**Kick-off: spot welder for battery packs**

A firm that rents equipment to battery workshops wants a floor-standing welder for joining nickel strip to cells. Its units go from hirer to hirer, are run by people with an hour's training, and are repaired at the depot with ordinary hand tools. We expect to build 200 a year.

**Work**
- Packs are up to 700 mm wide, 250 mm deep and 50 kg (500 N on the working surface).
- The faces to be welded lie 20 to 90 mm above that surface, which should be 650 to 850 mm above the floor.
- A row of welds is up to 450 mm long. Working along it must not tire the operator.
- Two electrodes press from above, 6 to 15 mm apart. Both must press with the set force, 15 to 60 N, on slightly uneven cells.
- The welder must hold 2,000 A for 8 ms. For routine work it gives 2,000 A for 4 ms every two seconds, all shift.

**Connections**
- 230 V single phase through a standard IEC C13 lead, 350 W average.
- Workshop air at 5 bar through an 8 mm hose.

**Size and handling**
- At most 1,050 mm wide and 1,450 mm high. It must pass upright through a 900 mm doorway.
- At most 100 kg.
- Floors are out of level by up to 20 mm.

**Abuse and safety**
- Hirers will hang on whatever they hold while working: allow 150 N, downward or forward.
- A 150 N push at the top must not tip the machine.
- Dust and nickel offcuts will lie about.
- An emergency stop within the seated operator's reach must raise the electrodes and empty any stored weld energy within 5 s. Loss of mains must also raise them.
- A worn electrode must be changeable in five minutes with hex keys.

# The design

**Move the head sideways, the pack front to back**

A 50 kg pack on a smooth plate, at a friction of 0.3, takes about 150 N to push. Doing that for every weld is tiring and inaccurate. A fixed head therefore loses: the head travels sideways on a bridge, with about 7.5 kg to move, and the pack slides front to back between rows.

The bridge posts stand 820 mm apart inside, so a 700 mm pack passes between them. The working surface is 8 mm toughened glass, which slides easily and wipes clean of nickel. Its top is 738 mm above the floor. It reaches 303 mm behind the needles and 277 mm in front, enough for a 250 mm pack.

**Where the weld energy comes from**

If the weld circuit has 3 milliohm, 2,000 A needs 6 V, or 12 kW. A 350 W connection can't give that directly, so a plain mains transformer loses. Six 0.2 F capacitors store the charge at 24 V instead. An 8 ms pulse takes at most 2,000 × 0.008 = 16 C, so the bank falls by at most 16 / 1.2 = 13.3 V. The 10.7 V left still drives 2,000 A through 5.3 milliohm.

Twenty-four transistors in parallel switch the bank and chop the current to its set value. At the 8,000 A peak, that is 333 A a transistor. Two diodes carry the leads' current while the transistors are open.

A routine weld draws at most 8 C at 24 V, about 190 J. Every two seconds that is 96 W before losses in the transformer and charging resistor. The first charge draws about 3 A from the mains for a second.

**The supply sits behind the head**

On top of the bridge, at 1,200 mm, a 305 mm case on 15 mm feet would reach 1,520 mm, over the height limit. Under the table, each lead would grow by about a metre. Two metres of 95 mm² copper add 0.37 milliohm and lose 0.7 V at 2,000 A. The supply therefore stands on a shelf within the bridge, with its top at 1,276 mm.

**Table and bridge**

The table is welded mainly from 30 × 30 × 1.5 mm steel tube. With all 500 N at the middle of one 820 mm rail, the moment is 500 × 820 / 4 = 103 Nm. That gives roughly 95 MPa through the screw holes, against a 235 MPa yield. The rear feet stand 50 mm behind their legs, on 12 mm plates. With half the machine and half a full pack on one foot, its plate carries (785 + 500) / 2 × 50 / 720 = 45 MPa.

The bridge is 40 × 40 mm slotted aluminium profile. It bolts together, takes fittings anywhere along its slots, and lets the depot replace one bent member. At both needles' full force, 122 N, the top beam bends 122 × 820³ / (48 × 70,000 × 106,900) = 0.19 mm.

**Two rails for a hanging column**

As drawn, the needles hang 383 mm below the top beam's rail. On that rail alone, 0.02 mm of play across its 15 mm width would become 0.5 mm at the tips. So a second rail runs behind the middle beam, 268 mm lower, and a steady plate ties the column's foot to it. The weld force then puts 122 × 202 / 268 = 92 N fore and aft on the lower carriage, which is rated at 11.4 kN.

The rails lie on the backs of the beams, away from falling offcuts, and their carriages have wipers. Rubber buffers end the travel at −135 and +381 mm. A thumb screw presses a brass shoe onto the beam to hold the head in place.

The handle is 12 mm steel rod. With 150 N at the grip's tip, no more than 151 mm from the arm's root, the stress is 150 × 151 / 170 = 133 MPa.

**Height by screw, stroke by air**

An M8 screw sets the head's height over 150 mm. It holds itself when released, and a lever clamps the setting. The head slides in composite bushes on two hardened 12 mm rods.

A 25 mm bore cylinder drives the 25 mm weld stroke. At 5 bar it gives 491 mm² × 0.5 MPa = 245 N, twice the 122 N that the needles need. A spring-return valve sends air to lift the slide when power fails.

**Separate force for each needle**

One spring over both needles would let the higher one take most of the load on uneven cells. Each needle has its own plunger and a 2.8 N/mm spring. A weld compresses the spring 4 to 22 mm, depending on the adjuster, which gives 11 to 61 N. A microswitch beside each plunger lets the pulse through only after 1.8 mm of yield.

The needle stands 34 mm off its plunger's axis. That puts 61 × 34 / 24 = 86 N on each of two ball bushes rated at 274 N on a hardened shaft, which the plungers aren't yet. Plain bushes would rub under that side load and falsify the light settings.

The needles are bought 3 mm alumina-copper rods in brass holders. Each holder shifts 6 mm on its slot, so the tips stand 5 to 17 mm apart. Copper blocks carry the current, and laminate arms insulate it from the head.

**Leads that follow the head**

The two 20 mm leads are clipped on the supply and slide through round-mouthed acetal eyes on the carriage. The loop behind the beam gives slack for both traverse and height. At the supply the lead ends bolt to standoffs, which keep most of the pull off the capacitors and boards. Short 11 mm jumpers flex with the stroke.

**Making 200 a year**

Nothing justifies moulds or dies. Tube and profile are sawn, and sheet parts are laser cut and bent. Head parts are mostly rectangular aluminium blocks with drilled faces, turned pieces come from bar, and insulators are cut from laminate. Rails, cylinder, valve, regulator, capacitors, transformer and feet are bought.

The cheeks and supply sheets are too large for a small tumbler, so their edges are broken at the bench. That is hand work I accept at this volume.

**Assembly and depot repair**

The frame is welded and coated, then the board and bridge go on. The head is built on the bench, fitted in the column and hung on the carriages. Needle holders, needles and the leads' lugs follow. The supply is closed before it is screwed to the shelf. Air parts and glass come last. The four round plugs have different pin counts, so none fits another's socket. Two M3 screws release a needle.

**Check against the brief**

- Pack size: met, with 820 mm between posts and 303 mm behind the needles. A 700 mm pack that reaches back between the posts must be turned round to weld its leftmost 155 mm, because the air valve limits travel on that side.
- Pack load: long rails met, at about 95 MPa with all of it on one. The side rails, which also carry the bridge, are to be tested.
- Weld height: met, 7 to 107 mm above the glass. Above 107 mm a pack meets the column if it reaches more than 102 mm behind the needles.
- Surface height: met, 738 mm.
- Row length: met, with 516 mm of travel. Whether working along it tires the operator is to be tested, since the leads' drag isn't known.
- Electrode spacing and force: spacing met, 5 to 17 mm. The springs give 11 to 61 N, but the force at the tips isn't shown: each needle's moving parts add about 4 N by their weight, and its jumper's stiffness is unknown. It must be measured there, and the springs changed if they miss 15 to 60 N. A 1 mm step between cells changes the force by 2.8 N, nearly a fifth of the 15 N setting; whether the buyer allows that is still to be asked. Without the parts' weight only 1 N is to spare at the top, so a spring 10% soft then needs 2 mm more yield to reach 60 N.
- 2,000 A for 8 ms: to be tested, since it depends on the whole circuit's resistance.
- Routine duty: to be tested for heat and for fatigue of the jumpers. Thermostats at 70 and 75 °C force pauses in runs of heavy welds.
- Mains and air: connections met. The 350 W average is to be tested.
- Size: met, but only just in width. It is about 932 mm wide with the air hose, and 1,032 mm with the head at its right stop, where the handle juts out past the table. It is 810 mm deep with the cables, and 1,276 mm high. The pedal and loose hose are lifted clear for the doorway.
- Mass: met at an estimated 80 kg, to be weighed.
- Floor: met. The feet adjust 28 mm up and about 40 mm down.
- Handle load: arm met at 133 MPa, against a yield of 235 MPa. The full column is to be tested.
- Tipping: met at an estimated 228 Nm, to be tested. A 150 N push at the supply's top, 1.276 m up, makes 191 Nm, so the centre of mass must lie 244 mm in front of the rear feet. A rough tally of the parts' masses puts it about 240 mm in front of the rear legs, so feet under those legs would be 4 mm short. Standing 50 mm further back, they give 80 × 9.81 × 0.29 = 228 Nm and stay within the cables' depth.
- Emergency stop: the button is under the table's front right corner, 375 mm from the middle and 645 mm above the floor, within a seated operator's reach. The bank empties through 0.68 ohm to 24 × e^(−4/0.82) = 0.2 V in 4 s, which meets 5 s. The lift, here and on loss of mains, is to be tested with air and is missed without it, since the slide, an estimated 2 kg, then stays down. A spring must therefore raise the slide when there is no air; the cylinder has 245 − 122 = 123 N to spare against it. Still to be worked out are its force, from the slide's 20 N, the cylinder's friction and the jumpers' stiffness, and a place long enough for a spring that lasts at a stroke every two seconds, all shift.
- Electrode change: to be timed.
- An hour's training: to be tried with new operators.
- Repair with hand tools: met for bolted parts, but the ball bushes are glued in. The block that holds them is therefore stocked as a spare part with its bushes and new plungers already in place, and changed whole. The balls groove the unhardened plungers, which must be hardened before release.
- Dust and offcuts: to be tested. The supply's fan draws air through slots in the back wall. Nickel could cause a short circuit inside, so a filter mat covers them, held by a screwed frame; it costs airflow, so the heat test must be run with it on. Air leaves by the fan's own slots, which stay open.

One nuisance remains: at 1.25 mm a turn, the full height takes 120 turns. The knob's set screw accepts a hex key for long moves.

**Open points**

The model that follows doesn't have these changes yet:
- Lift without air: it holds up the release.
- Hardened plungers: they hold it up too.

design.py (build123d, millimetres) builds the pieces and their assembly, and ends with product, the parts list, where each made piece names the folder of its shop programs. Its other words: bodies: what moves as one, the first standing still; joins: how the copies of a body hold; joints: a tree, each at 0 in the pose drawn; stops: copies that meet at the end of a range; couples: gears, screws, belts and cables; followers: pushed along until they touch; springs: their two ends; cables: drawn only; order: each copy with the way it comes from, and how far; show: about six seconds of the product at work; carries: the load of its use; yearly: how many are made in a year; spec: the ratings, loads, sizes and flows of such a product; drives: what moves each axis; tools: tool points with their payload. Part 1 of 5:

FILE: design.py
"""Gantry pneumatic battery spot welder with a transistor supply."""
import math
from functools import cache
from typing import NamedTuple

from build123d import *


UP, DOWN, RIGHT, LEFT, BACK, FRONT = (0, 0, 1), (0, 0, -1), (1, 0, 0), (-1, 0, 0), (0, 1, 0), (0, -1, 0)
SIDES = (-1, 1)
LOW = (Align.CENTER, Align.CENTER, Align.MIN)
HIGH = (Align.CENTER, Align.CENTER, Align.MAX)
PITCH = {2: 0.4, 2.5: 0.45, 3: 0.5, 4: 0.7, 5: 0.8, 6: 1, 8: 1.25, 12: 1.75}  # ISO 261 coarse
CLEARANCE = {3: 3.4, 4: 4.5, 5: 5.5, 6: 6.6, 8: 9}  # ISO 273 medium
COUNTERBORE = {3: 6.5, 4: 8, 5: 10, 6: 11, 8: 13.5}
CAP_HEAD = {2: (3.8, 1.5), 2.5: (4.5, 2), 3: (5.5, 2.5), 4: (7, 3), 5: (8.5, 4), 6: (10, 5), 8: (13, 6)}  # ISO 4762: head, key
BUTTON_HEAD = {3: (5.7, 1.65, 2), 4: (7.6, 2.2, 2.5), 5: (9.5, 2.75, 3), 6: (10.5, 3.3, 4), 8: (14, 4.4, 5)}  # ISO 7380: head, height, key
CLINCH = {3: (4.2, 6.3, 1.5), 5: (6.4, 8.7, 2), 6: (8.7, 11, 4)}  # self-clinching nut: hole, body, height
WASHER = {5: (5.3, 10, 1), 6: (6.4, 12, 1.6), 8: (8.4, 16, 1.6)}  # ISO 7089: bore, outside, thickness
CONICAL = {5: (5.3, 11, 1.2), 8: (8.4, 18, 2)}  # DIN 6796, drawn pressed flat
WIDE_WASHER = (5.3, 12, 1)
POINT = 0.3  # height of a drill's point over its diameter
LEAD_IN = 0.5  # chamfer at a seat's mouth and a shaft's end
EDGE_BREAK = 0.25  # on cut edges that a hand meets
RUN_OUT = 3  # pitches of core hole below a blind thread


class Spots(NamedTuple):
    """Points on one face of a piece, the face's outward normal, and the thickness under them."""
    at: list
    out: tuple
    thick: float


class Holes(NamedTuple):
    """A set of like holes: "drill", "tap", "ream" or just a "lead-in", with a counterbore if bore is set."""
    kind: str
    d: float
    at: list
    out: tuple
    depth: float
    blind: bool
    bore: float = 0
    sink: float = 0
    pitch: float = 0


def drilled(d, spots, depth=None):
    return Holes("drill", d, spots.at, spots.out, depth or spots.thick, bool(depth))


def clear(screw, spots):
    return drilled(CLEARANCE[screw], spots)


def sunk(screw, spots, sink):
    return clear(screw, spots)._replace(bore=COUNTERBORE[screw], sink=sink)


def tapped(d, spots, depth=None):
    return drilled(d, spots, depth)._replace(kind="tap", pitch=PITCH[d])


def reamed(d, spots, depth=None):
    return drilled(d, spots, depth)._replace(kind="ream")


def clinched(screw, spots):
    return drilled(CLINCH[screw][0], spots)


def lead_in(d, spots):
    return drilled(d, spots)._replace(kind="lead-in", depth=LEAD_IN)


class Block(NamedTuple):
    """The room that a piece takes. Its own origin is the middle of the underside."""
    x0: float
    x1: float
    y0: float
    y1: float
    z0: float
    z1: float

    @property
    def size(self):
        return self.x1 - self.x0, self.y1 - self.y0, self.z1 - self.z0

    @property
    def origin(self):
        return Vector((self.x0 + self.x1) / 2, (self.y0 + self.y1) / 2, self.z0)

    @property
    def place(self):
        return Pos(self.origin)

    def own(self, x, y, z):
        return tuple(Vector(x, y, z) - self.origin)

    def face(self, out, points):
        """Spots on the face that looks along out; points give the two other coordinates."""
        k = [abs(v) for v in out].index(1)
        level = self[2 * k + (out[k] > 0)]
        return Spots([self.own(*p[:k], level, *p[k:]) for p in points], out, self.size[k])

    def hand(self, side):
        return self if side > 0 else self._replace(x0=-self.x1, x1=-self.x0)


def pair(a, *rest):
    return [(s * a, *rest) for s in SIDES]


def grid(us, vs):
    return [(u, v) for u in us for v in vs]


def about(middle, half):
    return middle - half, middle + half


def spread(at, step):
    return grid(about(at[0], step / 2), at[1:])


def corners(at, u, v):
    return grid(about(at[0], u / 2), about(at[1], v / 2))


def row(middle, step, count):
    return [middle + step * (k - (count - 1) / 2) for k in range(count)]


# ---------------------------------------------------------------- table
TABLE_W, TABLE_D, TABLE_H = 920, 750, 730
BOARD_T, MAT_T, TRIM_T = 18, 2, 2
TUBE, TUBE_WALL, TUBE_R, STRETCHER_H = 30, 1.5, 3, 20
LEG_X, LEG_Y = 425, (30, 720)
LEG_Z, LEG_PLATE_T, FOOT_STUD = 102, 12, 12
FRAME_TOP = TABLE_H - MAT_T - BOARD_T
FRAME_Y = sum(LEG_Y) / 2
LONG_RAIL, SHORT_RAIL = 2 * LEG_X - TUBE, LEG_Y[1] - LEG_Y[0] - TUBE
LOW_RAIL_Z, LOW_STRETCHER_Y, REAR_STRETCHER_Z = 135, 480, 393
FOOT_D, FOOT_PAD_T, FOOT_NUT_Z = 58, 5, 38
FOOT_BACK = 50  # the rear feet stand this far behind their legs, against tipping
VENT_D = 4  # lets the air out of a tube as it is welded shut
BOARD_SCREW_X, TRIM_SCREW_X, TRIM_SCREW_Z = row(0, 350, 3), 440, 720
BOARD = Block(*about(0, TABLE_W / 2), TRIM_T, TABLE_D, FRAME_TOP, FRAME_TOP + BOARD_T)
MAT = BOARD._replace(z0=BOARD.z1, z1=TABLE_H)
TRIM = BOARD._replace(y0=0, y1=TRIM_T, z1=TABLE_H)
GLASS = Block(-390, 390, 5, 585, TABLE_H, TABLE_H + 8)
GLASS_STOP_X, GLASS_STOP = 330, (12, 6)
GUSSET_L, GUSSET_T, GUSSET_R, GUSSET_SNIPE = 65, 3, 20, 6  # holds the stop button in the operator's sight and reach
GUSSET_BACK = LEG_Y[0] + TUBE / 2 - TUBE_R
GUSSET = Block(LEG_X - TUBE / 2 - GUSSET_L, LEG_X - TUBE / 2, GUSSET_BACK - GUSSET_T, GUSSET_BACK, FRAME_TOP - TUBE - GUSSET_L, FRAME_TOP - TUBE)
STOP_BUTTON_AT, STOP_PRESS, STOP_DEPTH, STOP_GLAND = (375, 645), 4, 47, (15, 18)
GUSSET_HOLES = [drilled(22.3, GUSSET.face(FRONT, [STOP_BUTTON_AT]))]  # IEC 60947-5-1

# ---------------------------------------------------------------- bridge: profile 40 x 40, slot 8
PROFILE, SLOT = 40, 8.2
LIP, SLOT_WIDE, SLOT_FLOOR = 4.5, 20, 12.3
SLOT_FLOOR_WIDE, PROFILE_CORE = 12, 6.8
PROFILE_VOID, PROFILE_WALL, PROFILE_CORNER = 6, 2, 1
HALF = PROFILE / 2
POST_X, FRONT_POST_Y, REAR_POST_Y = 430, 450, 670
TOP_BEAM_Z, MID_Z, BASE_Z = 1180, 912, TABLE_H + HALF
INNER_X = POST_X - HALF
BEAM_FRONT, BEAM_REAR = about(FRONT_POST_Y, HALF)
MID_BEAM_Y = BEAM_REAR + HALF
TOP_BEAM_L, CROSS_BEAM_L, TIE_L = 2 * POST_X + PROFILE, 2 * INNER_X, REAR_POST_Y - FRONT_POST_Y - PROFILE
FRONT_POST_L, REAR_POST_L = TOP_BEAM_Z - HALF - TABLE_H, MID_Z + HALF - TABLE_H
BRACKET_L, BRACKET_W, BRACKET_T, BRACKET_WEB = 40, 36, 6, 3
POSTS = grid(about(0, POST_X), (FRONT_POST_Y, REAR_POST_Y))
# each post is bolted onto a bush of the welded frame, which rises through board and mat
BUSH_HEAD, BUSH_SEAT, BUSH_SHANK_L, POST_THREAD = 24, 14, TUBE + 2, 20
SHELF = Block(-INNER_X + 1, INNER_X - 1, BEAM_REAR, 720, MID_Z + HALF, MID_Z + HALF + BOARD_T)
SHELF_MAT = SHELF._replace(z0=SHELF.z1, z1=SHELF.z1 + MAT_T)
SUPPLY_PAD = Block(-400, -30, 515, 715, SHELF_MAT.z1, SHELF_MAT.z1 + 4)
SUPPLY_FOOT_D, SUPPLY_FOOT_H = 20, 15
SUPPLY_AT = (-398, 615, SUPPLY_PAD.z1 + SUPPLY_FOOT_H)
SUPPLY_FEET = grid((46, 330), about(0, 82))
FOOT_SCREWS = [(SUPPLY_AT[0] + x, SUPPLY_AT[1] + y) for x, y in SUPPLY_FEET]  # up through the shelf into the supply's feet
BOARD_HOLES = [drilled(3, BOARD.face(DOWN, grid(BOARD_SCREW_X, LEG_Y)), 15.5), drilled(BUSH_HEAD + 1, BOARD.face(DOWN, POSTS)),
               drilled(2.5, BOARD.face(FRONT, pair(TRIM_SCREW_X, TRIM_SCREW_Z)), 16)]
MAT_HOLES = [drilled(BUSH_HEAD + 1, MAT.face(UP, POSTS))]
TRIM_HOLES = [drilled(4, TRIM.face(FRONT, pair(TRIM_SCREW_X, TRIM_SCREW_Z)))]
SHELF_HOLES = [sunk(6, SHELF.face(UP, grid(about(0, 320), (MID_BEAM_Y, REAR_POST_Y))), 8),
               sunk(6, SHELF.face(DOWN, FOOT_SCREWS), 10.5)._replace(bore=13)]
SHELF_MAT_HOLES, SUPPLY_PAD_HOLES = ([clear(6, layer.face(UP, FOOT_SCREWS))] for layer in (SHELF_MAT, SUPPLY_PAD))
FRONT_POST_HOLES, REAR_POST_HOLES = ([tapped(8, Spots([(-length / 2, 0, 0)], LEFT, length), POST_THREAD)] for length in (FRONT_POST_L, REAR_POST_L))
# the screws' heads pass through a tube's lower wall and bear on its upper one
LONG_RAIL_HOLES = [sunk(4, Spots([(x, 0, -TUBE / 2) for x in BOARD_SCREW_X], DOWN, TUBE), TUBE - TUBE_WALL)._replace(bore=10)]
TOP_SIDE_RAIL_HOLES = [drilled(BUSH_SEAT, Spots([(y - FRAME_Y, LEG_X - POST_X, TUBE / 2) for y in (FRONT_POST_Y, REAR_POST_Y)], UP, TUBE))]
SIDE_RAIL_HOLES = [drilled(VENT_D, Spots([(0, 0, -TUBE / 2)], DOWN, TUBE_WALL))]
STRETCHER_HOLES = [drilled(VENT_D, Spots([(0, 0, -STRETCHER_H / 2)], DOWN, TUBE_WALL))]
LEG_PLATE_HOLES = [tapped(FOOT_STUD, Spots([(0, 0, 0)], DOWN, LEG_PLATE_T))]

# ---------------------------------------------------------------- traverse: size 15 profile rails on the backs of the top and the middle beam
X_RAIL_L, X_RAIL_STEP, X_RAIL_SCREWS = 640, 60, 11
X_RAIL_MID, LOW_RAIL_MID, MID_BEAM_REAR = 98, 85, MID_BEAM_Y + HALF
X_BLOCKS, LOW_BLOCK_X = about(-25, 31), -8  # the left buffer stops the cheek 39 mm short of the valve's fittings
X_BLOCK_L, X_BLOCK_H, X_BLOCK_HOLES = 61.4, 28, 26
BUFFER_D, BUFFER_H, BUFFER_SEAT = 25, 20, 6
TRAVERSE = [X_RAIL_MID + s * (X_RAIL_L - X_BLOCK_L) / 2 - x for s, x in zip(SIDES, X_BLOCKS)]
LEAD_D, CLIP_W, CLIP_T, CLIP_LINER = 20, 12, 0.8, 1.5  # the weld leads, 95 mm2, and their clips
CLIP_AXIS, CLIP_SCREW, CLIP_LEG = LEAD_D / 2 + CLIP_LINER + CLIP_T, 18, 24
EYE_BORE, EYE_D, EYE_W, EYE_ROUND = 24, 34, 12, 3  # on the carriage each lead slides in an eye, threaded on before its lug is crimped
EYE_FOOT_L, EYE_FOOT_T, EYE_SCREW = 35, 10, 29
LEAD_EYE_HOLES = [clear(5, Spots([(EYE_SCREW, 0, EYE_FOOT_T)], UP, EYE_FOOT_T))]

# ---------------------------------------------------------------- column
COLUMN_Z0, CAP_Z, CAP_T = 845, 1204, 12
COLUMN_HALF, COLUMN_FRONT = 50, 384
BACK_PLATE = Block(-38, 38, 416, BEAM_FRONT - 2, COLUMN_Z0, CAP_Z)
HANGER = Block(-76, 101, BEAM_REAR + X_BLOCK_H, BEAM_REAR + X_BLOCK_H + 10, TOP_BEAM_Z - 19, CAP_Z)
CAP = Block(-COLUMN_HALF, COLUMN_HALF, COLUMN_FRONT, HANGER.y1 + 1, CAP_Z, CAP_Z + CAP_T)
COLUMN_FOOT = CAP._replace(y1=BACK_PLATE.y0, z0=COLUMN_Z0, z1=COLUMN_Z0 + 14)
CHEEK = Block(COLUMN_HALF, COLUMN_HALF + 5, COLUMN_FRONT + 2, BACK_PLATE.y0 - 2, COLUMN_Z0, CAP.z1)
SLOT_KEY = Block(-24, 24, BACK_PLATE.y1, BACK_PLATE.y1 + 10, *about(TOP_BEAM_Z, 3.5))  # runs clear; it catches the column if a screw lets go
STEADY = Block(*about(LOW_BLOCK_X, 20), BACK_PLATE.y1, MID_BEAM_REAR + X_BLOCK_H, MID_Z - HALF - 13, MID_Z - HALF - 1)  # under the middle beam
LOW_HANGER = STEADY._replace(y0=STEADY.y1, y1=STEADY.y1 + 8, z1=MID_Z + 17)
BRAKE_AT, BRAKE_SEAT, BRAKE_POCKET = (38, 441), 14, 4  # a thumb screw behind the height knob presses a shoe onto the top beam
BRAKE_SHOE_L, BRAKE_SCREW_L = 7, 12
HANGER_Y = HANGER.origin.Y
LEFT_EYE_AT, RIGHT_EYE_AT, EYE_SPACER = (0, 412), (HANGER_Y, 1187), 15  # the eyes' screws, in the cap and in the hanger's end
WINDOW_W, WINDOW_Z = 20, (1000, 1107)
ROD_D, ROD_X, ROD_Y, ROD_SEAT = 12, 22, 400, 12.02
RODS = pair(ROD_X, ROD_Y)
LIFT_AT, LIFT_D, LIFT_L = (42, 393), 8, 370
KNOB_D, KNOB_H = 23, 7
KNOB_NECK, KNOB_NECK_H, KNOB_SEAT = 16, 3, 12
KNOB_PLAY, KNOB_WASHER_T = 0.2, 1.6
THRUST_WASHER, KNOB_LOCK_L = (12.2, 18, 1), 10  # a set screw locks the knob on its rod, and takes a key for long moves
HEIGHT = (-30, 120)
CLAMP_Y, CLAMP_Z, CLAMP_STUD = 405, 962, 6
CLAMP_SPACER, CLAMP_ANGLE, CLAMP_OPEN = 10, 30, 45
CHEEK_SCREW_Y, KEY_SCREW_X, FOOT_SCREW_X = 407, 16, 8
CAP_MID, FOOT_MID, STEADY_MID = (CAP.z0 + CAP.z1) / 2, (COLUMN_FOOT.z0 + COLUMN_FOOT.z1) / 2, (STEADY.z0 + STEADY.z1) / 2
BACK_PLATE_MID = BACK_PLATE.origin.Y
CAP_SCREWS, HANGER_TOP_SCREWS = pair(25, BACK_PLATE_MID), grid(row(X_BLOCKS[1], 31, 3), [HANGER_Y])
STEADY_SCREWS = grid(about(LOW_BLOCK_X, 9), [STEADY_MID])
HANDLE_Z, HANDLE_ROD, HANDLE_OUT = 1053, 12, 33
HANDLE_R, HANDLE_BEND = 24, 40
HANDLE_ROLL, HANDLE_REACH, HANDLE_THREAD = 50, 73, 26
HANDLE_FOOT = Block(BACK_PLATE.x1, BACK_PLATE.x1 + 6, CHEEK.y1, BACK_PLATE.y1, *about(HANDLE_Z, 26))  # the arm passes the post by 3
HANDLE_SCREWS = grid([BACK_PLATE_MID], about(HANDLE_Z, 18))
BOND_Z, LUG_T, LOCK_WASHER_T = 1125, 0.8, 0.5  # the column's earth point
GRIP_L, GRIP_D, GRIP_SHANK = 59, 28, 18
GRIP_SHANK_L, GRIP_ON = 10, 24
BACK_PLATE_HOLES = [sunk(4, BACK_PLATE.face(FRONT, pair(KEY_SCREW_X, TOP_BEAM_Z)), 5)._replace(bore=13),
                    sunk(5, BACK_PLATE.face(FRONT, STEADY_SCREWS), 5.5),
                    sunk(5, BACK_PLATE.face(BACK, pair(FOOT_SCREW_X, FOOT_MID)), 5.5),
                    tapped(5, BACK_PLATE.face(UP, CAP_SCREWS), 11),
                    tapped(5, BACK_PLATE.face(RIGHT, HANDLE_SCREWS), 11.5), tapped(4, BACK_PLATE.face(RIGHT, [(BACK_PLATE_MID, BOND_Z)]), 10)]
HANDLE_FOOT_HOLES = [clear(5, HANDLE_FOOT.face(RIGHT, HANDLE_SCREWS))]
CAP_HOLES = [sunk(5, CAP.face(UP, CAP_SCREWS), 5.5), sunk(4, CAP.face(UP, HANGER_TOP_SCREWS), 4.5),
             reamed(ROD_SEAT, CAP.face(DOWN, RODS)), reamed(KNOB_SEAT, CAP.face(DOWN, [LIFT_AT])), lead_in(KNOB_SEAT, CAP.face(UP, [LIFT_AT])),
             *[tapped(5, CAP.face(out, [(CHEEK_SCREW_Y, CAP_MID)]), 10) for out in (LEFT, RIGHT)],
             tapped(6, CAP.face(DOWN, [BRAKE_AT]))._replace(bore=BRAKE_SEAT, sink=BRAKE_POCKET), tapped(5, CAP.face(UP, [LEFT_EYE_AT]))]
COLUMN_FOOT_HOLES = [reamed(ROD_SEAT, COLUMN_FOOT.face(UP, RODS)), drilled(8.5, COLUMN_FOOT.face(UP, [LIFT_AT])),
                     tapped(5, COLUMN_FOOT.face(BACK, pair(FOOT_SCREW_X, FOOT_MID)), 11),
                     tapped(5, COLUMN_FOOT.face(FRONT, pair(ROD_X, FOOT_MID))._replace(thick=ROD_Y - COLUMN_FRONT - ROD_D / 2 + 1)),
                     *[tapped(5, COLUMN_FOOT.face(out, [(CHEEK_SCREW_Y, FOOT_MID)]), 10) for out in (LEFT, RIGHT)]]
CHEEK_HOLES = [clear(5, CHEEK.face(RIGHT, [(CHEEK_SCREW_Y, FOOT_MID), (CHEEK_SCREW_Y, CAP_MID)]))]
HANGER_HOLES = [sunk(4, HANGER.face(BACK, [p for x in X_BLOCKS for p in corners((x, TOP_BEAM_Z), X_BLOCK_HOLES, X_BLOCK_HOLES)]), 4.3),
                tapped(4, HANGER.face(UP, HANGER_TOP_SCREWS), 10), tapped(5, HANGER.face(RIGHT, [RIGHT_EYE_AT]), 12)]
LOW_HANGER_HOLES = [clear(4, LOW_HANGER.face(BACK, corners((LOW_BLOCK_X, MID_Z), X_BLOCK_HOLES, X_BLOCK_HOLES))), clear(5, LOW_HANGER.face(BACK, STEADY_SCREWS))]
SLOT_KEY_HOLES = [tapped(4, SLOT_KEY.face(FRONT, pair(KEY_SCREW_X, TOP_BEAM_Z)))]
STEADY_HOLES = [tapped(5, STEADY.face(out, STEADY_SCREWS), 11) for out in (FRONT, BACK)]

# ---------------------------------------------------------------- head
STROKE, YIELD, WELD_YIELD = 25, 8, 3  # of the cylinder; of each needle against its spring, to its stop and in a weld
SLIDER = Block(0.5 - COLUMN_HALF, COLUMN_HALF - 0.1, COLUMN_FRONT - 2, CHEEK.y1 - 1, 945, 1022)  # the clamp draws the right cheek onto it
HEAD_PLATE = Block(-COLUMN_HALF, COLUMN_HALF, SLIDER.y0 - 10, SLIDER.y0, 850, SLIDER.z1)
TOP_PLATE = Block(-21, 21, 302, HEAD_PLATE.y1, HEAD_PLATE.z1, HEAD_PLATE.z1 + 8)
ROD_BUSH, LIFT_THREAD = (12, 14, 15), 20
CYLINDER_Y, CYLINDER_E, CYLINDER_L = 346, 39.5, 64  # ISO 21287, bore 25
CYLINDER_HOLES, CYLINDER_ROD_OUT, CYLINDER_PORT = 26, 6, 6
ROD_END_Z = TOP_PLATE.z0 - CYLINDER_L - CYLINDER_ROD_OUT
Z_RAIL_L, Z_RAIL_MID, Z_RAIL_STEP = 90, 901, 40  # miniature rail 15
Z_BLOCK_Z, Z_BLOCK_H, Z_BLOCK_HOLES = 914, 16, 25
SLIDE = Block(-35, 35, 332, HEAD_PLATE.y0 - Z_BLOCK_H, 862, 946)
TEE_NECK, TEE_WIDE, TEE_LIP = 8, 14, 4  # the floating joint's slot
TEE_H, TEE_PLAY = 4, 0.1
STOP_AT, STOP_ROD_L, STOP_ROD_IN = (28, CYLINDER_Y), 80, 8
STOP_NUT_D, STOP_NUT_H = 15, 19
STOP_LUG = Block(*about(STOP_AT[0], 7), 338, HEAD_PLATE.y0, 953, 967)
STOP_LUG_MID = (STOP_LUG.z0 + STOP_LUG.z1) / 2
SPRING_BLOCK = Block(-31, 31, 298, SLIDE.y0, 861, 954)
PLUNGER_X, PLUNGER_Y, PLUNGER_D = 15.5, 313, 8
BALL_BUSH_D, BALL_BUSH_L, BALL_BUSH_SEAT = 15, 24, 15.02
BUSH_Z, BUSH_CORE, REAMER_SHORT = SPRING_BLOCK.z0 + 2, 14.75, 0.6  # the reamer stops short of the seat's floor
COLLAR_Z, COLLAR_D, COLLAR_H = BUSH_Z + 2 * BALL_BUSH_L, 14, 6
PILOT_D, PILOT_H, PLUNGER_IN = 7.5, 10, 4
SPRING_D, SPRING_WIRE, SPRING_COILS = 11, 1.4, 16  # 2.8 N/mm
SPRING_FREE, SPRING_FITTED = 58, 48
ADJUSTER_D, ADJUSTER_PITCH = 16, 1
ADJUSTER_Z, ADJUSTER_HEAD, ADJUSTER_HEAD_H = (936, 991), 20, 4
ADJUSTER_BORE, ADJUSTER_THREAD = 11.6, 28
ADJUSTER_TRAVEL = 9  # each way: 11 to 61 N at the needle in a weld
ADJUSTER_LOCK_Z, ADJUSTER_LOCK_L = 949, 6
TURN_PIN_AT, TURN_PIN = (6, 324), (4, 30)  # keeps an arm from turning
DOG_Z, DOG_D, DOG_L = COLLAR_Z + COLLAR_H / 2, 4, 10  # a shoulder screw in the collar holds the force switch pressed at rest
DOG_HEAD, DOG_THREAD, DOG_SLOT = 7, 7, 5
SWITCH_HOLES, SWITCH_FREE, SWITCH_PIN = 9.5, 11, -2.5
SWITCH_T, SWITCH_PRESS, SWITCH_TRAVEL = 6.4, 2.6, 3.3  # its break contact is closed from 1.8 mm of the needle's yield on
SWITCH_Z = DOG_Z - DOG_HEAD / 2 + SWITCH_PRESS - SWITCH_FREE
NEEDLE_ARM = Block(1, 41, 285, 330, 841, SPRING_BLOCK.z0 - YIELD)  # reaches over the holder, which bears on it and so can't turn
ELECTRODE_BLOCK = Block(8, 42, 292, 324, 822, NEEDLE_ARM.z0)
HOLDER = Block(0.5, ELECTRODE_BLOCK.x1, ELECTRODE_BLOCK.y0 - 10, ELECTRODE_BLOCK.y0, 805, ELECTRODE_BLOCK.z1)
HOLDER_MID, HOLDER_NOSE, HOLDER_SCREW_X, HOLDER_SHIFT = (ELECTRODE_BLOCK.z0 + ELECTRODE_BLOCK.z1) / 2, (4.5, 13), 28, 6
NEEDLE_D, NEEDLE_L = 3, 100
NEEDLE_TIP, NEEDLE_CONE, NEEDLE_X = 1.5, 3, 2.5
NEEDLE_Z, GROOVE = 797, 1.25
NEEDLE_Y = HOLDER.y0 + GROOVE - NEEDLE_D / 2
CLAMP_T, CLAMP_SCREW_X, CLAMP_SLIT = 4.5, 6.5, NEEDLE_D - 2 * GROOVE
CLAMP_HEEL = 2  # bears on the holder as far outside the screws as the needle lies inside them, so the clamp draws up square
NEEDLE_CLAMP = Block(HOLDER.x0, 11.5, HOLDER.y0 - CLAMP_SLIT - CLAMP_T, HOLDER.y0, ELECTRODE_BLOCK.z0, ELECTRODE_BLOCK.z1)
LEAF = Block(0, HOLDER.x0, NEEDLE_CLAMP.y0, HOLDER.y1, HOLDER.z0, HOLDER.z1)  # insulates the two poles from each other
CLAMP_SCREWS = grid([CLAMP_SCREW_X], about(HOLDER_MID, 5))
ARM_SCREWS, LUG_Y, LUG_TILT = grid((14, 36), [303]), 314, -22
TERMINAL = Block(43, 80, HEAD_PLATE.y0 - 22, HEAD_PLATE.y0 - 14, 936, 968)
TERMINAL_MID, TERMINAL_BOLT = (TERMINAL.z0 + TERMINAL.z1) / 2, (65, 953)
INSULATOR = Block(37, 55, TERMINAL.y1 - 4, HEAD_PLATE.y0, *about(TERMINAL_MID, 33))
INSULATOR_GROOVE = TERMINAL.size[2] + 0.1  # takes the torque of the terminal's bolt
INSULATOR_SCREWS, TERMINAL_SCREWS = grid([44], about(TERMINAL_MID, 26)), grid([49.5], about(TERMINAL_MID, 9))
LEAD_TILT = {-1: 22, 1: 4}
BIG_LUG = (32, 4, 16, 18, 19, 28)  # palm width, thickness, nose, neck; barrel diameter, length
SMALL_LUG = (18, 3, 9, 12, 10, 16)
# a jumper leaves its terminal toward the back and its electrode a little outward: one open bow, R 40 at the least, clear of the cheek
STEEP_BEND, SHALLOW_BEND = (13, 45, 5), (12, 15, 0)  # from the hole to the bend, angle, from the bend to the barrel
SHRUNK = 0.94  # a sleeve's free bore over the barrel that it grips
JUMPER_SLEEVE_L = 10
SENSE_BOX = Block(-46, 18, TOP_PLATE.y0 - 20, TOP_PLATE.y0, 998, 1032)
SENSE_LID = SENSE_BOX._replace(y0=SENSE_BOX.y0 - 2, y1=SENSE_BOX.y0)
BOX_WALL, BOX_FLOOR, BOX_R = 2, 5, 3
BOX_BOSS, BOX_BUSH_HOLE = 8, 9
LID_SCREWS = grid(about(SENSE_BOX.origin.X, 24), [1003])
BOX_SCREWS = grid((-14, 6), [1026])
STRIP_AT = (SENSE_BOX.origin.X, 1013)
STRIP_L, STRIP_HOLES = 39, 24
STRIP_SCREWS = grid(about(STRIP_AT[0], STRIP_HOLES / 2), STRIP_AT[1:])
BOX_WIRE_Y, BOX_WIRE_Z, BOX_CABLE_Z = 290, 1012, 1022
SLIDER_SCREWS, BLOCK_SCREWS = grid(about(0, 8), (955, 1004)), grid(about(0, 26), (872, 922))
TOP_SCREWS = pair(15, HEAD_PLATE.origin.Y)
SLIDER_HOLES = [reamed(ROD_BUSH[1], SLIDER.face(UP, RODS)),
                tapped(LIFT_D, SLIDER.face(UP, [LIFT_AT])._replace(thick=LIFT_THREAD + 2)),
                drilled(CLEARANCE[LIFT_D], SLIDER.face(DOWN, [LIFT_AT]), SLIDER.size[2] - LIFT_THREAD),
                sunk(5, SLIDER.face(BACK, SLIDER_SCREWS), 15), tapped(CLAMP_STUD, SLIDER.face(RIGHT, [(CLAMP_Y, CLAMP_Z)]), 12),
                lead_in(ROD_BUSH[1], SLIDER.face(DOWN, RODS))]
HEAD_PLATE_HOLES = [tapped(5, HEAD_PLATE.face(BACK, SLIDER_SCREWS)), tapped(3, HEAD_PLATE.face(FRONT, grid([0], row(Z_RAIL_MID, Z_RAIL_STEP, 3)))),
                    drilled(9, HEAD_PLATE.face(BACK, BLOCK_SCREWS)), tapped(5, HEAD_PLATE.face(FRONT, [p for q in INSULATOR_SCREWS for p in pair(*q)])),
                    sunk(6, HEAD_PLATE.face(BACK, [(STOP_AT[0], STOP_LUG_MID)]), 6.2), tapped(5, HEAD_PLATE.face(UP, TOP_SCREWS), 10)]
TOP_PLATE_HOLES = [clear(5, TOP_PLATE.face(UP, TOP_SCREWS)),
                   clear(5, TOP_PLATE.face(UP, grid(about(0, CYLINDER_HOLES / 2), about(CYLINDER_Y, CYLINDER_HOLES / 2)))),
                   tapped(3, TOP_PLATE.face(FRONT, BOX_SCREWS), 7.5)]
SLIDE_HOLES = [sunk(3, SLIDE.face(FRONT, grid(about(0, Z_BLOCK_HOLES / 2), about(Z_BLOCK_Z, Z_BLOCK_HOLES / 2))), 7.5),
               sunk(4, SLIDE.face(BACK, BLOCK_SCREWS), 7), tapped(5, SLIDE.face(UP, [STOP_AT]), STOP_ROD_IN + 2)]
STOP_LUG_HOLES = [drilled(6, STOP_LUG.face(UP, [STOP_AT])), tapped(6, STOP_LUG.face(BACK, [(STOP_AT[0], STOP_LUG_MID)]), 14)]
PLUNGERS = pair(PLUNGER_X, PLUNGER_Y)
SPRING_BLOCK_HOLES = [clear(PLUNGER_D, SPRING_BLOCK.face(DOWN, PLUNGERS)._replace(thick=BUSH_Z - SPRING_BLOCK.z0)),
                      drilled(4.1, SPRING_BLOCK.face(DOWN, pair(*TURN_PIN_AT)), 24), tapped(4, SPRING_BLOCK.face(BACK, BLOCK_SCREWS), 9.5),
                      *[tapped(2, SPRING_BLOCK.face((s, 0, 0), spread((PLUNGER_Y - s * SWITCH_PIN, SWITCH_Z), SWITCH_HOLES)), 4.5) for s in SIDES],
                      *[tapped(4, SPRING_BLOCK.face(out, [(PLUNGER_Y, ADJUSTER_LOCK_Z)])._replace(thick=SPRING_BLOCK.x1 - PLUNGER_X - ADJUSTER_D / 2 + 1))
                        for out in (LEFT, RIGHT)]]
ADJUSTER_SEATS = Holes("tap", ADJUSTER_D, SPRING_BLOCK.face(UP, PLUNGERS).at, UP, ADJUSTER_THREAD, False, pitch=ADJUSTER_PITCH)
INSULATOR_HOLES = [sunk(5, INSULATOR.face(FRONT, INSULATOR_SCREWS), 5.5),
                   tapped(5, Spots([INSULATOR.own(x, TERMINAL.y1, z) for x, z in TERMINAL_SCREWS], FRONT, INSULATOR.y1 - TERMINAL.y1))]
NEEDLE_CLAMP_HOLES = [clear(3, NEEDLE_CLAMP.face(BACK, CLAMP_SCREWS))]
SENSE_BOX_HOLES = [tapped(3, SENSE_BOX.face(FRONT, LID_SCREWS), 8), clear(3, SENSE_BOX.face(BACK, BOX_SCREWS)._replace(thick=BOX_FLOOR)),
                   tapped(2.5, SENSE_BOX.face(BACK, STRIP_SCREWS)._replace(thick=BOX_FLOOR)),
                   *[drilled(6, SENSE_BOX.face(out, [(BOX_WIRE_Y, BOX_WIRE_Z)])._replace(thick=BOX_WALL + BOX_R)) for out in (LEFT, RIGHT)],
                   drilled(BOX_BUSH_HOLE, SENSE_BOX.face(RIGHT, [(BOX_WIRE_Y, BOX_CABLE_Z)])._replace(thick=BOX_WALL))]
SENSE_LID_HOLES = [clear(3, SENSE_LID.face(FRONT, LID_SCREWS))]


def handed(points, side):
    return [(side * p[0], *p[1:]) for p in points]


def needle_arm_holes(side):
    arm = NEEDLE_ARM.hand(side)
    plunger = handed(PLUNGERS[1:], side)
    return [sunk(4, arm.face(DOWN, plunger), 4), tapped(4, arm.face(DOWN, handed(ARM_SCREWS, side))),
            reamed(TURN_PIN[0] - 0.03, arm.face(UP, handed([TURN_PIN_AT], side))),
            clear(4, arm.face(UP, plunger))._replace(bore=PLUNGER_D, sink=PLUNGER_IN)]


def electrode_block_holes(side):
    block = ELECTRODE_BLOCK.hand(side)
    return [sunk(4, block.face(DOWN, handed(ARM_SCREWS, side)), 8), tapped(5, block.face(FRONT, [(side * HOLDER_SCREW_X, HOLDER_MID)]), 11.5),
            tapped(8, block.face((side, 0, 0), [(LUG_Y, HOLDER_MID)]), 11)]


def holder_holes(side):
    return [tapped(3, HOLDER.hand(side).face(FRONT, handed(CLAMP_SCREWS, side)))]


def terminal_holes(side):
    bar = TERMINAL.hand(side)
    return [sunk(5, bar.face(FRONT, handed(TERMINAL_SCREWS, side)), 3), clear(8, bar.face(FRONT, handed([TERMINAL_BOLT], side)))]


# ---------------------------------------------------------------- air
AIR_PLATE = Block(-452, -233, BEAM_FRONT - 10, BEAM_FRONT, 1081, 1201)
G14, G18 = (13.157, 1.337), (9.728, 0.907)  # ISO 228 pipe threads: major diameter, pitch
REGULATOR_X, REGULATOR_Y, REGULATOR_Z = -388, 394, 1156
REGULATOR_BODY, REGULATOR_TOP, REGULATOR_NECK = 38, 21, 30
HANGER_T, HANGER_W, HANGER_H = 2, 50, 23  # the regulator's bracket
HANGER_NOSE, HANGER_SCREW = 21, (19, 15)
VALVE_X, VALVE_Z, VALVE_L = -268, 1159, 55
VALVE_TALL, VALVE_T = 35, 22
VALVE_OUTLET, VALVE_EXHAUST, VALVE_HOLE = 11, 19.5, (-11, 11)
VALVE_Y = AIR_PLATE.y0 - VALVE_T / 2
VALVE_SCREWS = grid([VALVE_X + VALVE_HOLE[0]], about(VALVE_Z, VALVE_HOLE[1]))
AIR_PLATE_HOLES = [clear(6, AIR_PLATE.face(FRONT, [(-POST_X, TOP_BEAM_Z), (-335, TOP_BEAM_Z), (-POST_X, 1105)])),
                   tapped(4, AIR_PLATE.face(FRONT, VALVE_SCREWS)),
                   tapped(4, AIR_PLATE.face(FRONT, grid(about(REGULATOR_X, HANGER_SCREW[0]), [REGULATOR_Z + REGULATOR_TOP + HANGER_SCREW[1]])))]
REGULATOR_BACK = AIR_PLATE.y0 - REGULATOR_Y
REGULATOR_BRACKET_HOLES = [drilled(REGULATOR_NECK + 0.5, Spots([(0, 0, 0)], DOWN, HANGER_T)),
                           clear(4, Spots(pair(HANGER_SCREW[0], REGULATOR_BACK - HANGER_T, HANGER_SCREW[1]), FRONT, HANGER_T))]
AIR_TUBE, TUBE_STEP, TUBE_AXIS, TUBE_CLIP_L = 6, 7, 6, 12
# the two tubes rise beside the valve and cross the beam left of the column's travel, then follow the supply's wall above the cap
TUBE_RISE_X, BEAM_CLIP_Y, TUBE_RUN_Z, WALL_CLIP_X = -207.5, 438, 1228.5, (-170, -90)
TIE_Z = (813, 1073)
PEDAL_AT, PEDAL_TURN, PEDAL_W = (232, 122, 0), -4, 94
PEDAL_L, PEDAL_H = 136, 36
PEDAL_TAPER, TREAD_STEP, TREAD_ROWS = (5, 50), 4.7, ((-50, 17), (33, 56))

# ---------------------------------------------------------------- supply
CASE_L, CASE_HALF, CASE_H = 350, 100, 305
BEZEL_L, SEAM = 19, 0.3
SKIN, CHASSIS_T, FLANGE = 1.5, 2, 20  # each is bent at a radius of its thickness
WALL_OUT = CASE_HALF - SKIN
WALL_IN, WALL_H, TAB_L, TAB_Z = WALL_OUT - CHASSIS_T, 300, 14, (40, 265)
REAR_IN, REAR_Z, REAR_APRON = CASE_L - SKIN, (22, 301), (4.5, 92)
CASE_SCREW_Z, BEZEL_SCREW_X, COVER_SCREW_X = (62, 242), -7, 15
REAR_SCREW_X, SILL_SCREW, LIP_SCREW = 338, (177, 11), (177, 293)
FOOT_STUD_L, FOOT_THREAD = 10, 6
TRANSFORMER_X, TRANSFORMER, TRANSFORMER_HOLES = 51, (90, 114, 102), (72, 95)
CAPACITOR_D, CAPACITOR_H, CAPACITOR_POST, CAPACITOR_STUD = 76, 115, 5, (12, 16)
CAPACITOR_SPAN, CAPACITOR_Y, CAPACITOR_X = 31.8, 41, row(220, 80, 3)
CAPACITORS = grid(CAPACITOR_X, about(0, CAPACITOR_Y))
MINUS_POSTS = grid(CAPACITOR_X, about(0, CAPACITOR_Y - CAPACITOR_SPAN / 2))
PLUS_Y = CAPACITOR_Y + CAPACITOR_SPAN / 2
BANK_SPACER, BANK_SCREWS = 20, grid(about(CAPACITOR_X[1], 113), [0]) + grid(about(CAPACITOR_X[1], 40), about(0, 72))
BANK_PLATE = Block(*about(CAPACITOR_X[1], 120), *about(0, 81), CHASSIS_T + BANK_SPACER, CHASSIS_T + BANK_SPACER + 8)  # insulates cans and studs from the case
BUS_Z = BANK_PLATE.z1 + CAPACITOR_H + CAPACITOR_POST
BUS_T = 4
BUS_W = 24
BUS_START = 112
BUS_END = 382
BUS_LINK = (318, 342)
MINUS_BUS = Block(BUS_START, BUS_LINK[0] - 4, -38, 38, BUS_Z, BUS_Z + BUS_T)
PLUS_BUS = Block(BUS_START, BUS_END, *about(0, PLUS_Y + BUS_W / 2), BUS_Z, BUS_Z + BUS_T)
POST_D, POST_H, PCB_T = 14, 11, 1.6
SWITCH_BOARD = Block(*about(CAPACITOR_X[1], 108), -48, 48, MINUS_BUS.z1 + POST_H, MINUS_BUS.z1 + POST_H + PCB_T)
DRAIN_BUS = Block(130, BUS_END, *about(0, BUS_W / 2), SWITCH_BOARD.z1, SWITCH_BOARD.z1 + 6)
DRAIN_SCREWS, THERMOSTAT_X, FEED_X = grid(row(CAPACITOR_X[1], 50, 4), [0]), CAPACITOR_X[1], 119
MINUS_WIRES = grid([FEED_X], (0, 12, -12))  # charge, bleed, dump
PLUS_WIRES = grid((FEED_X, 196, 172), [PLUS_Y])  # charge, bleed, the bank's voltage
DIODE_X, DIODE_HOLES, DIODE_BASE = 260, 30, 2.4  # half-pak module: the base is the cathode
DIODE_H, DIODE_SPACER, DIODES = 14.6, 4, grid([DIODE_X], about(0, PLUS_Y))
DIODE_LINK = Block(*about(DIODE_X, 10), *about(0, PLUS_Y + 10), DRAIN_BUS.z1, DRAIN_BUS.z1 + 3)
SENSOR = Block(REAR_IN - 14, REAR_IN, -30, 30, 156, 194)
SENSOR_SCREWS, PLATE_SCREWS, BUS_WINDOW = pair(23, 186), grid([-80], (146, 186)), (-73, 16, 145, 178)
OUTPUT_PLATE = Block(CASE_L, CASE_L + 4, -87, 32, 138, 194)
OUTPUT_SLOTS = [(-PLUS_Y, BUS_Z + BUS_T / 2, BUS_T), (0, (DRAIN_BUS.z0 + DRAIN_BUS.z1) / 2, DRAIN_BUS.size[2])]
# each bar ends on a standoff, and each lead is clipped below its lug; both stand on a length of tube that is screwed to the rear panel
STANDOFF_D, STANDOFF_H, STANDOFF_THREAD, OUTPUT_WALL = 30, 30, 11, 3
OUTPUT_BRACKET = Block(CASE_L, CASE_L + 40, *about(0, 25), -60, 0)
OUTPUT_X, OUTPUT_SCREWS, OUTPUT_CLIP_Z = OUTPUT_BRACKET.origin.X, grid([0], (-38, -14)), -50
OUTPUT_SEATS = [(y, z - t / 2 - STANDOFF_H) for y, z, t in OUTPUT_SLOTS]
BOOT_L, ANGLE_LUG_REACH = 60, OUTPUT_BRACKET.x1 + CLIP_AXIS - OUTPUT_X
GUARD = Block(*about(342, 16), -CASE_HALF - 12, -CASE_HALF, 266, 302)  # the left lead bends round it, not round the cover's edge
GUARD_SCREWS = grid([REAR_SCREW_X], (273, 293))
FAN_AT, FAN_HOLES, FAN_SLOTS = (42, 250), 71.5, (40, 58, 68, 72, 68, 58, 40)
INLET_AT, INLET_CUT, INLET_SCREW = (295, 255), (27.5, 47.5), 20  # IEC 60320 C14, on the far wall, clear of the moving leads
END_SOCKETS, WALL_SOCKETS = grid((-73, -47), [212]), grid((280, 310), [150])
SOCKET_PINS = {"Valve": 2, "Head": 4, "Pedal": 3, "Stop": 5}  # GX16; no plug fits another's socket
DISPLAY_AT, DISPLAY_CUT, DISPLAY_HOLES = (0, 245), (78, 27), (93, 55)
FUSE_AT, DIAL_AT = (-45, 160), (45, 160)
RECTIFIER_AT, RECTIFIER_HOLES = (62, 140), 54
CHARGE_RESISTOR_AT, CHARGE_RESISTOR, CHARGE_RESISTOR_HOLES = (50, 185), (98, 47.5, 24), (58, 37)
CUTOUT = Block(7, 23, *about(0, 4), 0, 4)  # the case of the thermostat on the charge resistor's flange, from its lug's hole
RELAY_AT, RELAY_HOLES, RELAY_H = (62, 95), 48, 30
PSU_AT, PSU_HOLES, BLEEDER_AT = (52, 240), 55, (290, 215)
BLEEDER_HOLES, EARTH_AT = 40, (300, 180)
STUD_D, STUD_L, CHASSIS_STUD = 4, 10, (150, 172)  # each painted panel has its earth
COVER_STUD, BEZEL_STUD, REAR_STUD = (200, 40), (60, 100), (-14, 228)
CONTROL_AT, CONTROL_SIZE, CONTROL_HOLES, CONTROL_SPACER = (185, 240), (150, 90), (140, 80), 10
CONTROL_SCREWS = grid(about(CONTROL_AT[0], CONTROL_HOLES[0] / 2), about(CONTROL_AT[1], CONTROL_HOLES[1] / 2))
VENTS, VENT_SLOT = grid(row(220, 14, 15), [75]), (90, 5)
FILTER_MAT = Block(*about(220, 112), WALL_OUT, WALL_OUT + 4, *about(75, 58))  # keeps nickel out of the vents
FILTER_FRAME = FILTER_MAT._replace(y0=FILTER_MAT.y1, y1=FILTER_MAT.y1 + 3)
FILTER_WINDOW, FILTER_SCREWS = (204, 94), corners((220, 75), 208, 104)
FILTER_MAT_HOLES, FILTER_FRAME_HOLES = ([clear(3, layer.face(BACK, FILTER_SCREWS))] for layer in (FILTER_MAT, FILTER_FRAME))
STRAP = Block(-TAB_L, 22, -WALL_OUT, -WALL_IN, *TAB_Z)


def on_floor(points):
    return Spots([(x, y, 0) for x, y in points], DOWN, CHASSIS_T)


def on_side(points, y, thick):
    return Spots([(x, y, z) for x, z in points], (0, 1 if y > 0 else -1, 0), thick)


def on_end(points, x):
    return Spots([(x, y, z) for y, z in points], (1 if x > 0 else -1, 0, 0), SKIN)


CHASSIS_HOLES = {"feet": clinched(6, on_floor(SUPPLY_FEET)), "transformer": clear(5, on_floor(corners((TRANSFORMER_X, 0), *TRANSFORMER_HOLES))),
                 "bank": clear(4, on_floor(BANK_SCREWS)),
                 "charge resistor": clear(4, on_side(corners(CHARGE_RESISTOR_AT, *CHARGE_RESISTOR_HOLES), WALL_OUT, CHASSIS_T)),
                 "relay": clear(4, on_side(spread(RELAY_AT, RELAY_HOLES), WALL_OUT, CHASSIS_T)),
                 "sockets": drilled(16.2, on_side(WALL_SOCKETS, WALL_OUT, CHASSIS_T)),
                 "inlet": clinched(3, on_side(spread(INLET_AT, 2 * INLET_SCREW), WALL_OUT, CHASSIS_T)),
                 "filter": clinched(3, on_side(FILTER_SCREWS, WALL_OUT, CHASSIS_T)),
                 "rectifier": clear(4, on_side(spread(RECTIFIER_AT, RECTIFIER_HOLES), WALL_OUT, CHASSIS_T)),
                 "earth": tapped(4, on_side([EARTH_AT], WALL_OUT, CHASSIS_T)),
                 "stud": drilled(STUD_D, on_side([CHASSIS_STUD], WALL_OUT, CHASSIS_T)),
                 "bleeder": clear(3, on_side(spread(BLEEDER_AT, BLEEDER_HOLES), WALL_OUT, CHASSIS_T)),
                 "psu": clear(3, on_side(spread(PSU_AT, PSU_HOLES), WALL_OUT, CHASSIS_T)),
                 "control": clear(3, on_side(CONTROL_SCREWS, WALL_OUT, CHASSIS_T)),
                 "rear": clear(3, on_side(grid([REAR_SCREW_X], CASE_SCREW_Z), WALL_OUT, CHASSIS_T)),
                 "wall": clinched(3, on_side(grid([BEZEL_SCREW_X], CASE_SCREW_Z) + [LIP_SCREW], WALL_OUT, CHASSIS_T)),
                 "sill": clinched(3, on_side([SILL_SCREW], -WALL_OUT, CHASSIS_T))}
COVER_HOLES = [clear(3, on_side(grid((COVER_SCREW_X, REAR_SCREW_X), CASE_SCREW_Z) + [SILL_SCREW], -CASE_HALF, SKIN)),
               clear(3, on_side([LIP_SCREW], CASE_HALF, SKIN)),
               drilled(STUD_D, Spots([(*COVER_STUD, CASE_H)], UP, SKIN)), clear(3, on_side(GUARD_SCREWS, -CASE_HALF, SKIN))]
BEZEL_HOLES = [*[clear(3, on_side(grid([BEZEL_SCREW_X], CASE_SCREW_Z), s * CASE_HALF, SKIN)) for s in SIDES],
               clear(3, on_end(corners(DISPLAY_AT, *DISPLAY_HOLES), -BEZEL_L)),
               drilled(16.2, on_end([FUSE_AT], -BEZEL_L)), drilled(7.2, on_end([DIAL_AT], -BEZEL_L)), drilled(STUD_D, on_end([BEZEL_STUD], -BEZEL_L))]
REAR_HOLES = {"fan": clear(4, on_end(corners(FAN_AT, FAN_HOLES, FAN_HOLES), CASE_L)), "sensor": clear(4, on_end(SENSOR_SCREWS, CASE_L)),
              "sockets": drilled(16.2, on_end(END_SOCKETS, CASE_L)),
              "brackets": clinched(5, on_end([(y + dy, z + dz) for y, z in OUTPUT_SEATS for dy, dz in OUTPUT_SCREWS], CASE_L)),
              "stud": drilled(STUD_D, on_end([REAR_STUD], CASE_L)), "end": clinched(3, on_end(PLATE_SCREWS, CASE_L)),
              "near": clinched(3, on_side(grid([REAR_SCREW_X], CASE_SCREW_Z) + GUARD_SCREWS, -WALL_OUT, SKIN)),
              "far": clinched(3, on_side(grid([REAR_SCREW_X], CASE_SCREW_Z), WALL_IN, SKIN))}
STRAP_HOLES = [clinched(3, STRAP.face(FRONT, grid((BEZEL_SCREW_X, COVER_SCREW_X), CASE_SCREW_Z)))]
MINUS_BUS_HOLES = [clear(5, MINUS_BUS.face(UP, MINUS_POSTS)), tapped(4, MINUS_BUS.face(UP, MINUS_WIRES))]
PLUS_BUS_HOLES = [clear(5, PLUS_BUS.face(UP, grid(CAPACITOR_X, about(0, PLUS_Y)))), clear(8, PLUS_BUS.face(UP, [(OUTPUT_X, -PLUS_Y)])),
                  tapped(4, PLUS_BUS.face(UP, PLUS_WIRES)),
                  tapped(3, PLUS_BUS.face(UP, [p for q in DIODES for p in spread(q, DIODE_HOLES)]))]
DRAIN_BUS_HOLES = [tapped(5, DRAIN_BUS.face(UP, DRAIN_SCREWS)), clear(8, DRAIN_BUS.face(UP, [(OUTPUT_X, 0)])),
                   tapped(4, DRAIN_BUS.face(UP, [(THERMOSTAT_X, 0)])),
                   tapped(5, DRAIN_BUS.face(UP, [(DIODE_X, 0)]))]
DIODE_LINK_HOLES = [clear(5, DIODE_LINK.face(UP, [(DIODE_X, 0)])), clear(6, DIODE_LINK.face(UP, DIODES))]
SWITCH_BOARD_HOLES = [drilled(5.3, SWITCH_BOARD.face(UP, MINUS_POSTS)), drilled(5.3, SWITCH_BOARD.face(DOWN, DRAIN_SCREWS))]
CONTROL_BOARD_HOLES = [drilled(3.2, Spots([(x, y, PCB_T) for x, y in corners((0, 0), *CONTROL_HOLES)], UP, PCB_T))]
OUTPUT_PLATE_HOLES = [clear(4, OUTPUT_PLATE.face(RIGHT, SENSOR_SCREWS)), clear(3, OUTPUT_PLATE.face(RIGHT, PLATE_SCREWS))]

BANK_PLATE_HOLES = [drilled(CAPACITOR_STUD[0] + 1, BANK_PLATE.face(DOWN, CAPACITORS)), clear(4, BANK_PLATE.face(UP, BANK_SCREWS))]
# the screws' heads pass through the tube's near wall and bear on its far one
OUTPUT_BRACKET_HOLES = [sunk(5, OUTPUT_BRACKET.face(RIGHT, OUTPUT_SCREWS), OUTPUT_BRACKET.size[0] - OUTPUT_WALL)._replace(bore=11),
                        sunk(8, OUTPUT_BRACKET.face(DOWN, [(OUTPUT_X, 0)]), OUTPUT_BRACKET.size[2] - OUTPUT_WALL)._replace(bore=15),
                        tapped(5, OUTPUT_BRACKET.face(RIGHT, [(CLIP_SCREW, OUTPUT_CLIP_Z)])._replace(thick=OUTPUT_WALL))]
GUARD_HOLES = [sunk(3, GUARD.face(FRONT, GUARD_SCREWS), 5)]
CONTROL_PLUGS = {"power": (-64, 14), "relay": (-64, 0), "charge": (-64, -17), "panel": (-42, 37), "stop": (-12, 37), "fan": (52, 37), "gate": (-38, -37),
                 "current": (0, -37), "bank": (26, -37), "head": (64, -20), "valve": (64, 0), "pedal": (64, 18)}  # on the control board
GATE_PLUG = (-100, 0)  # on the switch board


# ================================================================ features
def frame_at(at, out, along=None):
    """A place whose z runs along out, and whose x runs along the other direction."""
    return Plane(origin=at, z_dir=out, x_dir=along or (BACK if abs(out[0]) > 0.9 else RIGHT)).location


def slab(x0, x1, y0, y1, z0, z1, mode=Mode.ADD):
    with Locations((min(x0, x1), min(y0, y1), min(z0, z1))):
        Box(abs(x1 - x0), abs(y1 - y0), abs(z1 - z0), align=Align.MIN, mode=mode)


def peg(at, out, d, length, mode=Mode.ADD):
    with Locations(frame_at(at, out)):
        Cylinder(d / 2, length, align=LOW, mode=mode)


def outline(plane, points):
    with BuildSketch(plane) as sketch:
        with BuildLine():
            Polyline(*points, close=True)
        make_face()
    return sketch.sketch


def hexagon(af, z):
    with BuildSketch(Plane.XY.offset(z)) as sketch:
        RegularPolygon(af / 2, 6, major_radius=False)
    return sketch.sketch


def folded(plane, points, t):
    """The section of a sheet along a middle line, bent at an inside radius of its thickness."""
    with BuildSketch(plane) as sketch:
        with BuildLine():
            FilletPolyline(*points, radius=1.5 * t)
        trace(line_width=t)
    return sketch.sketch


def cut(holes):
    for h in holes:
        core = h.d - h.pitch
        tip = h.depth + RUN_OUT * h.pitch
        with Locations(*[frame_at(p, h.out) for p in h.at]):
            Cylinder(h.d / 2, h.depth, align=HIGH, mode=Mode.SUBTRACT)
            if h.bore:
                Cylinder(h.bore / 2, h.sink, align=HIGH, mode=Mode.SUBTRACT)
            if h.kind in ("ream", "lead-in"):
                Cone(h.d / 2, h.d / 2 + LEAD_IN, LEAD_IN, align=HIGH, mode=Mode.SUBTRACT)
            if h.blind:
                Cylinder(core / 2, tip, align=HIGH, mode=Mode.SUBTRACT)
                with Locations((0, 0, -tip)):
                    Cone(0, core / 2, POINT * core, align=HIGH, mode=Mode.SUBTRACT)


def deburred(sheet, t):
    """A cut sheet with the edges of its outline, slots and windows broken on both faces."""
    with BuildPart() as part:
        add(sheet)
        skin = [e for f in part.faces() if 2 * f.area > t * sum(e.length for e in f.edges()) for e in f.edges()]
        chamfer([e for e in skin if skin.count(e) == 1 and not e.is_closed], EDGE_BREAK)
    return part.part


def holed_block(block, holes=()):
    with BuildPart() as part:
        Box(*block.size, align=LOW)
        cut(holes)
    return part.part


def turned(profile, holes=()):
    """A round piece about z, from its (radius, z) outline."""
    with BuildPart() as part:
        revolve(outline(Plane.XZ, profile), Axis.Z)
        cut(holes)
    return part.part


def ring(bore, d, length):
    return turned([(bore / 2, 0), (d / 2, 0), (d / 2, length), (bore / 2, length)])


# ================================================================ table
def box_tube(length, height, holes=()):
    with BuildPart() as part:
        with BuildSketch(Plane.YZ):
            RectangleRounded(TUBE, height, TUBE_R)
            RectangleRounded(TUBE - 2 * TUBE_WALL, height - 2 * TUBE_WALL, TUBE_R - TUBE_WALL, mode=Mode.SUBTRACT)
        extrude(amount=length / 2, both=True)
        chamfer([e for end in part.faces().filter_by(Axis.X) for e in end.outer_wire().edges()], EDGE_BREAK)
        cut(holes)
    return part.part


def make_leg():
    return box_tube(FRAME_TOP - LEG_Z, TUBE)


def make_long_rail():
    return box_tube(LONG_RAIL, TUBE, LONG_RAIL_HOLES)


def make_top_side_rail():
    return box_tube(SHORT_RAIL, TUBE, TOP_SIDE_RAIL_HOLES)


def make_side_rail():
    return box_tube(SHORT_RAIL, TUBE, SIDE_RAIL_HOLES)


def make_stretcher():
    return box_tube(LONG_RAIL, STRETCHER_H, STRETCHER_HOLES)


def make_leg_plate():
    with BuildPart() as part:
        with BuildSketch():
            RectangleRounded(TUBE, TUBE, TUBE_R)
        extrude(amount=LEG_PLATE_T)
        cut(LEG_PLATE_HOLES)
    return part.part


def make_rear_leg_plate():  # its origin is the foot's thread
    with BuildPart() as part:
        with BuildSketch(), Locations((0, -FOOT_BACK / 2)):
            RectangleRounded(TUBE, TUBE + FOOT_BACK, TUBE_R)
        extrude(amount=LEG_PLATE_T)
        cut(LEG_PLATE_HOLES)
    return part.part


def make_stop_gusset():
    with BuildPart() as part:
        with BuildSketch(Plane.XZ) as sketch:
            Rectangle(GUSSET_L, GUSSET_L, align=(Align.CENTER, Align.MIN))
            fillet(sketch.vertices().group_by(Axis.Y)[0].sort_by(Axis.X)[0], GUSSET_R)
            chamfer(sketch.vertices().group_by(Axis.Y)[-1].sort_by(Axis.X)[-1], GUSSET_SNIPE)  # clears the frame's weld
        extrude(amount=GUSSET_T / 2, both=True)
        cut(GUSSET_HOLES)
    return part.part


BUSH_H, BUSH_R = TABLE_H - FRAME_TOP, BUSH_SEAT / 2 - 0.05
POST_BUSH_PROFILE = [(0, -BUSH_SHANK_L), (BUSH_R - LEAD_IN, -BUSH_SHANK_L), (BUSH_R, LEAD_IN - BUSH_SHANK_L), (BUSH_R, 0), (BUSH_HEAD / 2, 0),
                     (BUSH_HEAD / 2, BUSH_H - LEAD_IN), (BUSH_HEAD / 2 - LEAD_IN, BUSH_H), (0, BUSH_H)]
POST_BUSH_HOLES = [clear(8, Spots([(0, 0, -BUSH_SHANK_L)], DOWN, BUSH_SHANK_L + BUSH_H))]


def make_post_bush():
    return turned(POST_BUSH_PROFILE, POST_BUSH_HOLES)


def make_table_board():
    return holed_block(BOARD, BOARD_HOLES)


def make_table_mat():
    return holed_block(MAT, MAT_HOLES)


def make_front_trim():
    return holed_block(TRIM, TRIM_HOLES)
